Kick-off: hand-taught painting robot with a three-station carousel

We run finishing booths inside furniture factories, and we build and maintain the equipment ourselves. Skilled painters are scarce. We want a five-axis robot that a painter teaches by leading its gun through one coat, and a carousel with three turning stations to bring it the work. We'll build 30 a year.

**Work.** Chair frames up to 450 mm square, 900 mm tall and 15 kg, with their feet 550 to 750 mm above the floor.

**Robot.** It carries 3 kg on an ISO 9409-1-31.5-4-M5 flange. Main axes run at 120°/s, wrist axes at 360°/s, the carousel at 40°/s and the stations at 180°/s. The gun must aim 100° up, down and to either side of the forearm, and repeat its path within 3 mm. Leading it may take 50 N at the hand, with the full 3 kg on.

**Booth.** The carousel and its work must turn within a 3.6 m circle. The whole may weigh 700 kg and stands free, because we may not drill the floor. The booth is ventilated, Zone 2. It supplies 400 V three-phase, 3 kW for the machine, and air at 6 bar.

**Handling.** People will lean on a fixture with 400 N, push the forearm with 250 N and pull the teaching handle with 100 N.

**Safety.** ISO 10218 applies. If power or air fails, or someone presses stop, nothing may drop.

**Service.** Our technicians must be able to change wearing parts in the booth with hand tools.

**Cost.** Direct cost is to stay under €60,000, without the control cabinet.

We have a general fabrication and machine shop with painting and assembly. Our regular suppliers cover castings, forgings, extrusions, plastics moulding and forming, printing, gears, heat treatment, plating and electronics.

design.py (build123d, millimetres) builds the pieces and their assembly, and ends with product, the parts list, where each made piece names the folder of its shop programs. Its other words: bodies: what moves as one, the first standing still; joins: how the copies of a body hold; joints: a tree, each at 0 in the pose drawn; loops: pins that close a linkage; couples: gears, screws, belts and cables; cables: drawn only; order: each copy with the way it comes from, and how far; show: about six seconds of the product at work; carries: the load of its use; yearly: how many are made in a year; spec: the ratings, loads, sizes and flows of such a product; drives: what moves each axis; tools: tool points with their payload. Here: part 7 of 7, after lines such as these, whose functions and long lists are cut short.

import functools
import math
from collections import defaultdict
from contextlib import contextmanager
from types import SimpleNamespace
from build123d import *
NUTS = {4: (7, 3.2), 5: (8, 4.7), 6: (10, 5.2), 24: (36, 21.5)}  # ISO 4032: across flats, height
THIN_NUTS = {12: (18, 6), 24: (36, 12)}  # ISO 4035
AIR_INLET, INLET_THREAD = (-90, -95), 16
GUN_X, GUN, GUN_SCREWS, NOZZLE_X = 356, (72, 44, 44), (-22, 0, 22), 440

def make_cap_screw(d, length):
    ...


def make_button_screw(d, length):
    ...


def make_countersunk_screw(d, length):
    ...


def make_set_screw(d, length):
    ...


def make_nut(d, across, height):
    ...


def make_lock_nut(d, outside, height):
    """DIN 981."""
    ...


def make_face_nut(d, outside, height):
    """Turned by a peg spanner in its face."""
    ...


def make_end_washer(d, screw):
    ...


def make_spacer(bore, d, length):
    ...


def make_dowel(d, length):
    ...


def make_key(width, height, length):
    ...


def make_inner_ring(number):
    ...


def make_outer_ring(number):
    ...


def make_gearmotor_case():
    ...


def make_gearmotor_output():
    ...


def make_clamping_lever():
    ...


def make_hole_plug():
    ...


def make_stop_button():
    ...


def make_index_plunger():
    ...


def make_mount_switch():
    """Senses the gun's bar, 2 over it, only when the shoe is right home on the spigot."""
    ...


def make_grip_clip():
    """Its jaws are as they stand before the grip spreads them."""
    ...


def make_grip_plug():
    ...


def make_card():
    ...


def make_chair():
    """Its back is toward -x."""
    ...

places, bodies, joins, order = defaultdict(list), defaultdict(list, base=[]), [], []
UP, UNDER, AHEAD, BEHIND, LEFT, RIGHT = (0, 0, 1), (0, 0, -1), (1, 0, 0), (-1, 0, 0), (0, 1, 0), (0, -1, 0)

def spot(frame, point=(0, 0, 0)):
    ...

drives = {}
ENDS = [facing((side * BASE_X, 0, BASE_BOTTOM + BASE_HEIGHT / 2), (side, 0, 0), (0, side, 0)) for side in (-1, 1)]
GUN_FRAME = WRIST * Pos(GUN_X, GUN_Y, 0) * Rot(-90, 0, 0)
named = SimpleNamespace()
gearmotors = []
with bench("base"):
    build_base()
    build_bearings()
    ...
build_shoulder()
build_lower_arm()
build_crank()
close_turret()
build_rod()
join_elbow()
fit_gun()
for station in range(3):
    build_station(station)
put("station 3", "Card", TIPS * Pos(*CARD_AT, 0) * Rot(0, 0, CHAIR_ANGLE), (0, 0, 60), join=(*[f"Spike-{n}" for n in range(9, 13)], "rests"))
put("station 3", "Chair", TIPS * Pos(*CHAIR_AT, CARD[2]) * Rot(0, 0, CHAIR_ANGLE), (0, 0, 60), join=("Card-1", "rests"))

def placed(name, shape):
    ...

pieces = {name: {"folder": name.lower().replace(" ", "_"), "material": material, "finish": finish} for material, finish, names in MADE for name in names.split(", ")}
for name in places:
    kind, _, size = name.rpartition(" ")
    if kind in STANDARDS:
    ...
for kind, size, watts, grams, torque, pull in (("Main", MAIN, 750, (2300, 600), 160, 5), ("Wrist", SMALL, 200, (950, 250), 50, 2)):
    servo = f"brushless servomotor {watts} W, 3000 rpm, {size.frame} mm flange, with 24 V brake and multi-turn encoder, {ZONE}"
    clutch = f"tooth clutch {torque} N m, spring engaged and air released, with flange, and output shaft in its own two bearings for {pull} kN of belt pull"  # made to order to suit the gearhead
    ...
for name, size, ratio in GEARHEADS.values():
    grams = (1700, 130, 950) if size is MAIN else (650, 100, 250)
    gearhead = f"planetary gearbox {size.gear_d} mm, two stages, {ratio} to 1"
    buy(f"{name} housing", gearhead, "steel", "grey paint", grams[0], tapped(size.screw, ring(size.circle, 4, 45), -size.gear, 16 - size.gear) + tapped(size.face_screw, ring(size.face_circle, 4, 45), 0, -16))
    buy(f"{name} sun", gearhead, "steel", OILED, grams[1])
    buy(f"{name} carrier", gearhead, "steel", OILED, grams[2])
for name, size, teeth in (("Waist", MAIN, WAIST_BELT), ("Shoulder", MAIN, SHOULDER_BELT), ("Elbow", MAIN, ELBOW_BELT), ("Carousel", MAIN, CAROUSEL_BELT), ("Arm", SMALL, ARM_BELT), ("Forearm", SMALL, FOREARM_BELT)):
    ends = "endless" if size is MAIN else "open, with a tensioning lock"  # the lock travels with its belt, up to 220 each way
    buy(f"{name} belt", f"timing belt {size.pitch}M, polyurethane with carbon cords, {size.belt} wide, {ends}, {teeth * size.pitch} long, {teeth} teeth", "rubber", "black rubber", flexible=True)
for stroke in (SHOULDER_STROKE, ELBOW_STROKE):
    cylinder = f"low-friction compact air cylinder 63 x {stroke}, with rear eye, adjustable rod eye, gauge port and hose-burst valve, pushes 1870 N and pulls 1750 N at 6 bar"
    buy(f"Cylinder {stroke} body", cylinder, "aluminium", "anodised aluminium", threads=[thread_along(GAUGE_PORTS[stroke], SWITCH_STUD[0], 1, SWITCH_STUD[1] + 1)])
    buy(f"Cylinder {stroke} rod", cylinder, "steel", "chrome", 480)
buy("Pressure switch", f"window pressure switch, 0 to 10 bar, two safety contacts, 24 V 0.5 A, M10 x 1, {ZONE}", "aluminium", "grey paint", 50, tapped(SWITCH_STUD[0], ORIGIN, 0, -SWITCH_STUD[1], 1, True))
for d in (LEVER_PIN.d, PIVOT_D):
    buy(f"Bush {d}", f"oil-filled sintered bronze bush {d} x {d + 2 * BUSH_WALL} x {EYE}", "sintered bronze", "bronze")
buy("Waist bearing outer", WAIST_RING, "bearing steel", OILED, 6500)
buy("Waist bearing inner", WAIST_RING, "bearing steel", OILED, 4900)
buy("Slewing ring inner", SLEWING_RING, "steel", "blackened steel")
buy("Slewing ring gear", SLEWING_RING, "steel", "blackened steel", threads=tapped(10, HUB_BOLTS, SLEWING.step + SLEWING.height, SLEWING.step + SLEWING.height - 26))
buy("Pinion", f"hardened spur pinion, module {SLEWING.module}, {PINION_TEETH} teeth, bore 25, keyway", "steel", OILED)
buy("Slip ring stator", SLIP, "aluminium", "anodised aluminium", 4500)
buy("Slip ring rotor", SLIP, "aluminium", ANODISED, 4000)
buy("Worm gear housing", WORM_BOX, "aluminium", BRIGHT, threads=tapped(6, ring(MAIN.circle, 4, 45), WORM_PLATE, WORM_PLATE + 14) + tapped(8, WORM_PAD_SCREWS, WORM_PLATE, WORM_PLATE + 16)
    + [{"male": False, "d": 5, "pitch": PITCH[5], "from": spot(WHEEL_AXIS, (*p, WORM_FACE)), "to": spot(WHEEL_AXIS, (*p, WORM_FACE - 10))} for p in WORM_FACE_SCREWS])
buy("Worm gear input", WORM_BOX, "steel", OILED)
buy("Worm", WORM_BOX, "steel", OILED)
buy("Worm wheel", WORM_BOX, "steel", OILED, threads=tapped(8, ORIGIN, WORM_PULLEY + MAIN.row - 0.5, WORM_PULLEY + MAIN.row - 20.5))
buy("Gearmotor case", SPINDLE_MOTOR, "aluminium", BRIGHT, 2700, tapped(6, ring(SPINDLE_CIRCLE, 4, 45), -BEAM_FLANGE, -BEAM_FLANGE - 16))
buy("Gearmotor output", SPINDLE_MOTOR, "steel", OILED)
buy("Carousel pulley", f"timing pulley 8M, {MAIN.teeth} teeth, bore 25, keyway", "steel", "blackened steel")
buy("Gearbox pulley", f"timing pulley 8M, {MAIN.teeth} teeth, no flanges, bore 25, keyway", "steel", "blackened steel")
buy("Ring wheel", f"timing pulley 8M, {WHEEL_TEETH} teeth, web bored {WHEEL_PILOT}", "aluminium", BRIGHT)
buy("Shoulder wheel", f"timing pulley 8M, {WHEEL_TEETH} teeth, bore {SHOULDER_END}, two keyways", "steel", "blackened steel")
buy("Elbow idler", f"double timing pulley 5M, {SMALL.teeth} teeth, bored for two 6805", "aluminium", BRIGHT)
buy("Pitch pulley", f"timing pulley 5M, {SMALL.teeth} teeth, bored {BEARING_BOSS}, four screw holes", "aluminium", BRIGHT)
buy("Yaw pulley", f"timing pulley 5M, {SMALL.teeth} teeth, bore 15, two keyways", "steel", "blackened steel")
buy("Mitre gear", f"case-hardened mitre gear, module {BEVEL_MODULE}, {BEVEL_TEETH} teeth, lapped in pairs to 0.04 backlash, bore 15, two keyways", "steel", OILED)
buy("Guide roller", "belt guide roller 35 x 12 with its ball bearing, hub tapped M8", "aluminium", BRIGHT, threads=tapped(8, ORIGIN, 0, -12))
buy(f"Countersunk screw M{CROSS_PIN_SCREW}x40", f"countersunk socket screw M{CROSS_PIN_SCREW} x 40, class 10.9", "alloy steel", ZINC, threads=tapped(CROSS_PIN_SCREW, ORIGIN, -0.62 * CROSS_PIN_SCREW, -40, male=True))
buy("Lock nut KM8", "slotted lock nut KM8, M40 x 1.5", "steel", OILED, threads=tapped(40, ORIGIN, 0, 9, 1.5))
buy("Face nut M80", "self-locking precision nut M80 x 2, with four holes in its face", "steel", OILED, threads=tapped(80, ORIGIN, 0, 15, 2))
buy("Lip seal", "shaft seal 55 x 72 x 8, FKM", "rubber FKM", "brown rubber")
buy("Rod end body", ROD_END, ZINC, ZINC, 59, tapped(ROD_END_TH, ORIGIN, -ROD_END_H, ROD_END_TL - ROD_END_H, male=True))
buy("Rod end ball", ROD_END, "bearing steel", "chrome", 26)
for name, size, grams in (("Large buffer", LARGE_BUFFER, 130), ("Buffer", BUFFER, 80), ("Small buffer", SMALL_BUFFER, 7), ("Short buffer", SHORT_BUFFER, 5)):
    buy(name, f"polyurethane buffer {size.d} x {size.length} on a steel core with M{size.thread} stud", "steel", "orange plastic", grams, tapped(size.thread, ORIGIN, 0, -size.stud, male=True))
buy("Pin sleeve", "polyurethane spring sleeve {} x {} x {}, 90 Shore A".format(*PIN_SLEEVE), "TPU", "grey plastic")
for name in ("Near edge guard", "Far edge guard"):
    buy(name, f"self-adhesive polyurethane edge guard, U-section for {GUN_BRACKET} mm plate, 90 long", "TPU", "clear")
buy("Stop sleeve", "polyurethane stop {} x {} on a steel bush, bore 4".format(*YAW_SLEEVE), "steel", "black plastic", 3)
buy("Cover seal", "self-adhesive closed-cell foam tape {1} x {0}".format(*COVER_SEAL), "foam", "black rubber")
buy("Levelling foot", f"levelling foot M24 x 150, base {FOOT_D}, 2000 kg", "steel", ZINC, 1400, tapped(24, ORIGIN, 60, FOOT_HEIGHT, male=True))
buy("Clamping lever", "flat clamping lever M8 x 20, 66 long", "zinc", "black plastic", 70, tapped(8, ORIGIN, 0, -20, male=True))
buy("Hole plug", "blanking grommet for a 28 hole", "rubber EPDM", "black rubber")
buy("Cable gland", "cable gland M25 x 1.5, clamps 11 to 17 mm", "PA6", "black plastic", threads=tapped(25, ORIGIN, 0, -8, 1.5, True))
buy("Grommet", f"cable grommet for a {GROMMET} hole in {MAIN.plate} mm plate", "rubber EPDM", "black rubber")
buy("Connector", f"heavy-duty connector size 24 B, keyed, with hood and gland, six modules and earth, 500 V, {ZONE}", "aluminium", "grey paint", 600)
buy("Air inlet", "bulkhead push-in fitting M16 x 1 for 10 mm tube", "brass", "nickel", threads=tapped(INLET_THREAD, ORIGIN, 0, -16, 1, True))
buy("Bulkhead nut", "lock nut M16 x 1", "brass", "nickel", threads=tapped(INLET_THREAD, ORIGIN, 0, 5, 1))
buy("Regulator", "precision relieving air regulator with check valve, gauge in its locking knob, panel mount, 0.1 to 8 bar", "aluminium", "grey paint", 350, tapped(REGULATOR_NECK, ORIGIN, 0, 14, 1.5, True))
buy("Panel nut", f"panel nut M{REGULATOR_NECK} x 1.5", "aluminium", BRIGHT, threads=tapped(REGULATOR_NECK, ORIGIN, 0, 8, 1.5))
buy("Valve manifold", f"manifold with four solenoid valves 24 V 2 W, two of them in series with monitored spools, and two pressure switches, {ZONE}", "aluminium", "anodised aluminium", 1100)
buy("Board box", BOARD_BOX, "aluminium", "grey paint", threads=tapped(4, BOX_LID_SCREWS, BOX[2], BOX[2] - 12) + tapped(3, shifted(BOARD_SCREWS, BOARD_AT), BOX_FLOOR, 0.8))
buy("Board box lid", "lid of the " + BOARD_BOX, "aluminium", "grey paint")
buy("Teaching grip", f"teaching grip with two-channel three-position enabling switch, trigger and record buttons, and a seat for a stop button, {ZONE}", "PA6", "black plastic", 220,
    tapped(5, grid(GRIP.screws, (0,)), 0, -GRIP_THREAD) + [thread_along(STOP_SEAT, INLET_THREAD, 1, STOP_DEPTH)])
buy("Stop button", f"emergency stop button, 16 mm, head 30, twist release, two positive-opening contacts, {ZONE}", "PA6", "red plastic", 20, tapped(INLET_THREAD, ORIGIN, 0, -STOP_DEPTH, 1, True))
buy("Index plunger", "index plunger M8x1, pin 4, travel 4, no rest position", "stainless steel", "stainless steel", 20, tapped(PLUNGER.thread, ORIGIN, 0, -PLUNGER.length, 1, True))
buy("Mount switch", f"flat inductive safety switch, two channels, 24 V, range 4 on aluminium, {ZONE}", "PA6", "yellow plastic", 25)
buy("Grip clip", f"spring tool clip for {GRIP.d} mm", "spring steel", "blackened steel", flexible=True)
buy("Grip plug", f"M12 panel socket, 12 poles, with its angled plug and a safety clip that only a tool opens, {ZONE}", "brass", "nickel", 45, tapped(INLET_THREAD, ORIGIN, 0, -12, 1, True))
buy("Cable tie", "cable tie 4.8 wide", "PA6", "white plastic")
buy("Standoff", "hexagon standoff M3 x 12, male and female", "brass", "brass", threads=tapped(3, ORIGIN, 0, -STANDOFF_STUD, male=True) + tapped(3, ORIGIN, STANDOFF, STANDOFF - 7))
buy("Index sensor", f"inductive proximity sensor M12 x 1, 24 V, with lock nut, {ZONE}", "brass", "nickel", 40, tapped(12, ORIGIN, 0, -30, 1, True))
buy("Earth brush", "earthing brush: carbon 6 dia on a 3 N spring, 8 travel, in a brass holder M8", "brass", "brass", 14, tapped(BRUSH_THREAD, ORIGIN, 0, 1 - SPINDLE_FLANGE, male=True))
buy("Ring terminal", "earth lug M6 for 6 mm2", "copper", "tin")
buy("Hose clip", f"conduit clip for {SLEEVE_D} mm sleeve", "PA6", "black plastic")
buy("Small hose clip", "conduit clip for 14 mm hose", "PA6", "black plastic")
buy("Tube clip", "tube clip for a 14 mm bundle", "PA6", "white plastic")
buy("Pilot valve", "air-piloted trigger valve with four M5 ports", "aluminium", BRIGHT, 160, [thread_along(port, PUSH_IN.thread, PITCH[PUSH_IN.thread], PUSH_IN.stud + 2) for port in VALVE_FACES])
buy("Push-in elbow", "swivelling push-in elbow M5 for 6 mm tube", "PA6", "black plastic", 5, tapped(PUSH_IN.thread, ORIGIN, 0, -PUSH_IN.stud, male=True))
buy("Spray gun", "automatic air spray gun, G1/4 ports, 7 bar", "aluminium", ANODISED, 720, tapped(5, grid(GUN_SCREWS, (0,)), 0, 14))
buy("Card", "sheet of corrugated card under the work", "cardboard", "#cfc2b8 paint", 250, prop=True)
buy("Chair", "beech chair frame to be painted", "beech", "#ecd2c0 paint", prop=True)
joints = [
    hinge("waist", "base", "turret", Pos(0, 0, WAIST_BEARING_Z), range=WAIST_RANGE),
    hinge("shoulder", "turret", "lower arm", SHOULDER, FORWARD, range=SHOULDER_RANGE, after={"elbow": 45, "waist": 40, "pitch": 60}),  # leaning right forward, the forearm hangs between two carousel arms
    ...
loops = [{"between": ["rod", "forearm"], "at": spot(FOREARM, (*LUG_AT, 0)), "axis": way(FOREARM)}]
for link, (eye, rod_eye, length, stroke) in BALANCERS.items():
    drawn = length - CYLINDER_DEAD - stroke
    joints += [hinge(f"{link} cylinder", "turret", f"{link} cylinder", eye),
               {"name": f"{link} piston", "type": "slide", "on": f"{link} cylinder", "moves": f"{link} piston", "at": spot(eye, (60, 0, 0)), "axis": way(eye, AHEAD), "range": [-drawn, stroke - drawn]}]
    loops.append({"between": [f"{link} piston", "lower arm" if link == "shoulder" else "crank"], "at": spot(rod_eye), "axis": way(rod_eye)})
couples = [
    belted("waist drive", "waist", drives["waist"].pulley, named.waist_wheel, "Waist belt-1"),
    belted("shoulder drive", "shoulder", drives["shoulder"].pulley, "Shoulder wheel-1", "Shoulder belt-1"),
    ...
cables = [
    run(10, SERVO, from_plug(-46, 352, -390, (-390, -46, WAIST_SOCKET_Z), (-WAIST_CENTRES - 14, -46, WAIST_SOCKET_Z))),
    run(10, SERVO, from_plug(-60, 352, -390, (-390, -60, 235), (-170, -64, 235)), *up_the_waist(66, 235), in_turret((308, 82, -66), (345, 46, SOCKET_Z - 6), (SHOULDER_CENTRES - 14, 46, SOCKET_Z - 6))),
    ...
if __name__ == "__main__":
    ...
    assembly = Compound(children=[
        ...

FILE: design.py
        *placed("Stop button", make_stop_button()),  # Stop button
        *placed("Index plunger", make_index_plunger()),  # Index plunger
        *placed("Mount switch", make_mount_switch()),  # Mount switch
        *placed("Grip clip", make_grip_clip()),  # Grip clip
        *placed("Grip plug", make_grip_plug()),  # Grip plug
        *placed("Gearmotor case", make_gearmotor_case()),  # Gearmotor case
        *placed("Gearmotor output", make_gearmotor_output()),  # Gearmotor output
        *placed("Hole plug", make_hole_plug()),  # Hole plug
        *placed("Clamping lever", make_clamping_lever()),  # Clamping lever
        *placed("Card", make_card()),  # Card
        *placed("Chair", make_chair()),  # Chair
        *placed("Bearing 6001 inner", make_inner_ring("6001")),  # Bearing 6001 inner
        *placed("Bearing 6001 outer", make_outer_ring("6001")),  # Bearing 6001 outer
        *placed("Bearing 6002 inner", make_inner_ring("6002")),  # Bearing 6002 inner
        *placed("Bearing 6002 outer", make_outer_ring("6002")),  # Bearing 6002 outer
        *placed("Bearing 6005 inner", make_inner_ring("6005")),  # Bearing 6005 inner
        *placed("Bearing 6005 outer", make_outer_ring("6005")),  # Bearing 6005 outer
        *placed("Bearing 6205 inner", make_inner_ring("6205")),  # Bearing 6205 inner
        *placed("Bearing 6205 outer", make_outer_ring("6205")),  # Bearing 6205 outer
        *placed("Bearing 6805 inner", make_inner_ring("6805")),  # Bearing 6805 inner
        *placed("Bearing 6805 outer", make_outer_ring("6805")),  # Bearing 6805 outer
        *placed("Bearing 7002 inner", make_inner_ring("7002")),  # Bearing 7002 inner
        *placed("Bearing 7002 outer", make_outer_ring("7002")),  # Bearing 7002 outer
        *placed("Bearing 32008 inner", make_inner_ring("32008")),  # Bearing 32008 inner
        *placed("Bearing 32008 outer", make_outer_ring("32008")),  # Bearing 32008 outer
        *placed("Bearing 71916 inner", make_inner_ring("71916")),  # Bearing 71916 inner
        *placed("Bearing 71916 outer", make_outer_ring("71916")),  # Bearing 71916 outer
        *placed("Button screw M3x6", make_button_screw(3, 6)),  # Button screw M3x6

        *placed("Button screw M3x10", make_button_screw(3, 10)),  # Button screw M3x10
        *placed("Button screw M4x6", make_button_screw(4, 6)),  # Button screw M4x6
        *placed("Button screw M4x8", make_button_screw(4, 8)),  # Button screw M4x8
        *placed("Button screw M4x10", make_button_screw(4, 10)),  # Button screw M4x10
        *placed("Button screw M4x12", make_button_screw(4, 12)),  # Button screw M4x12
        *placed("Button screw M4x20", make_button_screw(4, 20)),  # Button screw M4x20
        *placed("Button screw M5x10", make_button_screw(5, 10)),  # Button screw M5x10
        *placed("Button screw M5x12", make_button_screw(5, 12)),  # Button screw M5x12
        *placed("Button screw M5x16", make_button_screw(5, 16)),  # Button screw M5x16
        *placed("Button screw M5x20", make_button_screw(5, 20)),  # Button screw M5x20
        *placed("Button screw M5x30", make_button_screw(5, 30)),  # Button screw M5x30
        *placed("Button screw M6x8", make_button_screw(6, 8)),  # Button screw M6x8
        *placed("Button screw M6x10", make_button_screw(6, 10)),  # Button screw M6x10
        *placed("Button screw M6x12", make_button_screw(6, 12)),  # Button screw M6x12
        *placed("Button screw M6x35", make_button_screw(6, 35)),  # Button screw M6x35
        *placed("Button screw M8x12", make_button_screw(8, 12)),  # Button screw M8x12
        *placed("Button screw M8x30", make_button_screw(8, 30)),  # Button screw M8x30
        *placed("Cap screw M3x6", make_cap_screw(3, 6)),  # Cap screw M3x6
        *placed("Cap screw M3x12", make_cap_screw(3, 12)),  # Cap screw M3x12
        *placed("Cap screw M3x16", make_cap_screw(3, 16)),  # Cap screw M3x16
        *placed("Cap screw M3x25", make_cap_screw(3, 25)),  # Cap screw M3x25
        *placed("Cap screw M4x8", make_cap_screw(4, 8)),  # Cap screw M4x8
        *placed("Cap screw M4x10", make_cap_screw(4, 10)),  # Cap screw M4x10
        *placed("Cap screw M4x12", make_cap_screw(4, 12)),  # Cap screw M4x12
        *placed("Cap screw M4x55", make_cap_screw(4, 55)),  # Cap screw M4x55
        *placed("Cap screw M5x12", make_cap_screw(5, 12)),  # Cap screw M5x12
        *placed("Cap screw M5x16", make_cap_screw(5, 16)),  # Cap screw M5x16
        *placed("Cap screw M5x20", make_cap_screw(5, 20)),  # Cap screw M5x20
        *placed("Cap screw M5x25", make_cap_screw(5, 25)),  # Cap screw M5x25
        *placed("Cap screw M6x12", make_cap_screw(6, 12)),  # Cap screw M6x12
        *placed("Cap screw M6x16", make_cap_screw(6, 16)),  # Cap screw M6x16
        *placed("Cap screw M6x20", make_cap_screw(6, 20)),  # Cap screw M6x20
        *placed("Cap screw M6x25", make_cap_screw(6, 25)),  # Cap screw M6x25
        *placed("Cap screw M6x65", make_cap_screw(6, 65)),  # Cap screw M6x65
        *placed("Cap screw M8x20", make_cap_screw(8, 20)),  # Cap screw M8x20
        *placed("Cap screw M8x25", make_cap_screw(8, 25)),  # Cap screw M8x25
        *placed("Cap screw M8x55", make_cap_screw(8, 55)),  # Cap screw M8x55
        *placed("Cap screw M8x80", make_cap_screw(8, 80)),  # Cap screw M8x80
        *placed("Cap screw M10x25", make_cap_screw(10, 25)),  # Cap screw M10x25
        *placed("Cap screw M10x40", make_cap_screw(10, 40)),  # Cap screw M10x40
        *placed("Cap screw M10x45", make_cap_screw(10, 45)),  # Cap screw M10x45
        *placed("Cap screw M10x55", make_cap_screw(10, 55)),  # Cap screw M10x55
        *placed("Cap screw M10x60", make_cap_screw(10, 60)),  # Cap screw M10x60
        *placed("Countersunk screw M3x8", make_countersunk_screw(3, 8)),  # Countersunk screw M3x8
        *placed("Countersunk screw M3x12", make_countersunk_screw(3, 12)),  # Countersunk screw M3x12
        *placed("Countersunk screw M4x12", make_countersunk_screw(4, 12)),  # Countersunk screw M4x12
        *placed("Countersunk screw M5x12", make_countersunk_screw(5, 12)),  # Countersunk screw M5x12
        *placed("Countersunk screw M5x16", make_countersunk_screw(5, 16)),  # Countersunk screw M5x16
        *placed("Countersunk screw M6x16", make_countersunk_screw(6, 16)),  # Countersunk screw M6x16
        *placed("Countersunk screw M6x20", make_countersunk_screw(6, 20)),  # Countersunk screw M6x20
        *placed("Countersunk screw M6x25", make_countersunk_screw(6, 25)),  # Countersunk screw M6x25
        *placed("Countersunk screw M8x20", make_countersunk_screw(8, 20)),  # Countersunk screw M8x20
        *placed("Countersunk screw M8x35", make_countersunk_screw(8, 35)),  # Countersunk screw M8x35
        *placed("Countersunk screw M10x25", make_countersunk_screw(10, 25)),  # Countersunk screw M10x25
        *placed("Countersunk screw M12x30", make_countersunk_screw(12, 30)),  # Countersunk screw M12x30
        *placed("Countersunk screw M16x40", make_countersunk_screw(16, 40)),  # Countersunk screw M16x40
        *placed("Dowel 5x12", make_dowel(5, 12)),  # Dowel 5x12
        *placed("Dowel 6x20", make_dowel(6, 20)),  # Dowel 6x20
        *placed("Dowel 8x24", make_dowel(8, 24)),  # Dowel 8x24
        *placed("End washer 17 M6", make_end_washer(17, 6)),  # End washer 17 M6
        *placed("End washer 19 M5", make_end_washer(19, 5)),  # End washer 19 M5
        *placed("End washer 26 M6", make_end_washer(26, 6)),  # End washer 26 M6
        *placed("End washer 34 M8", make_end_washer(34, 8)),  # End washer 34 M8
        *placed("End washer 46 M10", make_end_washer(46, 10)),  # End washer 46 M10
        *placed("End washer 56 M12", make_end_washer(56, 12)),  # End washer 56 M12
        *placed("Face nut M80", make_face_nut(80, 105, 15)),  # Face nut M80
        *placed("Key 5x5x10", make_key(5, 5, 10)),  # Key 5x5x10
        *placed("Key 5x5x12", make_key(5, 5, 12)),  # Key 5x5x12
        *placed("Key 6x6x32", make_key(6, 6, 32)),  # Key 6x6x32
        *placed("Key 8x7x22", make_key(8, 7, 22)),  # Key 8x7x22
        *placed("Key 8x7x28", make_key(8, 7, 28)),  # Key 8x7x28
        *placed("Key 10x8x22", make_key(10, 8, 22)),  # Key 10x8x22
        *placed("Key 14x9x40", make_key(14, 9, 40)),  # Key 14x9x40
        *placed("Lock nut KM8", make_lock_nut(40, 58, 9)),  # Lock nut KM8
        *placed("Nut M4", make_nut(4, *NUTS[4])),  # Nut M4
        *placed("Nut M5", make_nut(5, *NUTS[5])),  # Nut M5
        *placed("Nut M6", make_nut(6, *NUTS[6])),  # Nut M6
        *placed("Nut M24", make_nut(24, *NUTS[24])),  # Nut M24
        *placed("Set screw M6x25", make_set_screw(6, 25)),  # Set screw M6x25
        *placed("Set screw M10x10", make_set_screw(10, 10)),  # Set screw M10x10
        *placed("Spacer 5x8.5x14", make_spacer(5, 8.5, 14)),  # Spacer 5x8.5x14
        *placed("Spacer 6x8.5x3", make_spacer(6, 8.5, 3)),  # Spacer 6x8.5x3
        *placed("Spacer 12x16x74", make_spacer(12, 16, 74)),  # Spacer 12x16x74
        *placed("Spacer 15x19x5", make_spacer(15, 19, 5)),  # Spacer 15x19x5
        *placed("Spacer 15x19x11", make_spacer(15, 19, 11)),  # Spacer 15x19x11
        *placed("Spacer 15x19x15", make_spacer(15, 19, 15)),  # Spacer 15x19x15
        *placed("Spacer 25x28.5x2", make_spacer(25, 28.5, 2)),  # Spacer 25x28.5x2
        *placed("Spacer 25x28.5x19", make_spacer(25, 28.5, 19)),  # Spacer 25x28.5x19
        *placed("Spacer 25x28.5x26", make_spacer(25, 28.5, 26)),  # Spacer 25x28.5x26
        *placed("Spacer 25x31x12.5", make_spacer(25, 31, 12.5)),  # Spacer 25x31x12.5
        *placed("Spacer 25x32x7", make_spacer(25, 32, 7)),  # Spacer 25x32x7
        *placed("Spacer 25x32x36", make_spacer(25, 32, 36)),  # Spacer 25x32x36
        *placed("Spacer 80x88x6", make_spacer(80, 88, 6)),  # Spacer 80x88x6
        *placed("Spacer 80x88x24", make_spacer(80, 88, 24)),  # Spacer 80x88x24
        *placed("Thin nut M12", make_nut(12, *THIN_NUTS[12])),  # Thin nut M12
        *placed("Thin nut M24", make_nut(24, *THIN_NUTS[24])),  # Thin nut M24
    ])

product = {
    "name": "Five-axis hand-taught painting robot on a three-station carousel",
    "yearly": 30,
    "pieces": pieces,
    "bodies": dict(bodies),
    "joins": joins,
    "joints": joints,
    "loops": loops,
    "couples": couples,
    # the balancers, at about 5.3 and 3.1 bar, take all but 8 and 4 N m of the links' weight off shoulder and elbow; the ratings don't count on them
    # 750 W gives 2.39 N m and 200 W 0.64 N m at 3000 rpm, three times that at peak; gearheads and belts pass 88 %, worms 65 %
    "drives": [
        {"joint": "waist", "by": drives["waist"].servo, "rated": 200, "peak": 250, "speed": 120, "brake": True},
        {"joint": "shoulder", "by": drives["shoulder"].servo, "rated": 250, "peak": 300, "speed": 120, "brake": True},
        {"joint": "elbow", "by": drives["elbow"].servo, "rated": 150, "peak": 200, "speed": 120, "brake": True, "with": "shoulder"},
        {"joint": "pitch", "by": drives["pitch"].servo, "rated": 22, "peak": 35, "speed": 360, "brake": True, "with": "elbow"},
        {"joint": "yaw", "by": drives["yaw"].servo, "rated": 16, "peak": 25, "speed": 360, "brake": True, "with": "pitch"},
        {"joint": "carousel", "by": named.carousel_servo, "rated": 300, "peak": 500, "speed": 40, "brake": True},
        *[{"joint": f"spindle {k + 1}", "by": motor, "rated": 20, "peak": 40, "speed": 180, "brake": True} for k, motor in enumerate(gearmotors)],
    ],
    "tools": [{"on": "Tool shaft-1", "at": spot(GUN_FRAME, (0, 0, GUN[2] / 2)), "payload_kg": 3}],
    "carries": [{"on": [f"Spike-{n}" for n in range(1, 5)], "newtons": 150}],  # a heavy chair
    "cables": cables,
    "order": order,
    "show": [
        {"move": {"carousel": 120, "shoulder": -4, "elbow": 20, "pitch": -15}, "seconds": 1.6},
        {"move": {"waist": 22, "shoulder": 6, "elbow": 30, "pitch": -20, "yaw": 62}, "seconds": 0.8},
        {"move": {"waist": -8, "shoulder": 6, "elbow": 30, "yaw": -62}, "seconds": 1},
        {"move": {"waist": 7, "shoulder": 12, "elbow": 0, "pitch": 15, "yaw": 0}, "seconds": 0.8},
        {"move": {"spindle 3": 180, "shoulder": 0, "elbow": 5, "pitch": 0}, "seconds": 1},
        {"move": {"shoulder": 32, "elbow": 66, "pitch": -75}, "seconds": 1},
    ],
    "spec": {
        "grams": 529000,
        "volts": 400,
        "watts": 3000,
        "loads": [{"on": "Spike-1", "newtons": 400, "way": UNDER}, {"on": "Grip socket-1", "newtons": 250, "way": UNDER}, {"on": "Grip spigot-1", "newtons": 100, "way": UNDER}],  # leaning on a fixture; the teacher's hands
        "flows": [{"of": "air", "bar": 6, "in": spot(ENDS[0], (*AIR_INLET, 16)), "out": spot(ENDS[0], (*AIR_INLET, -12)), "bore": 5}],  # on from the inlet it runs in hoses and bought valves
    },
}
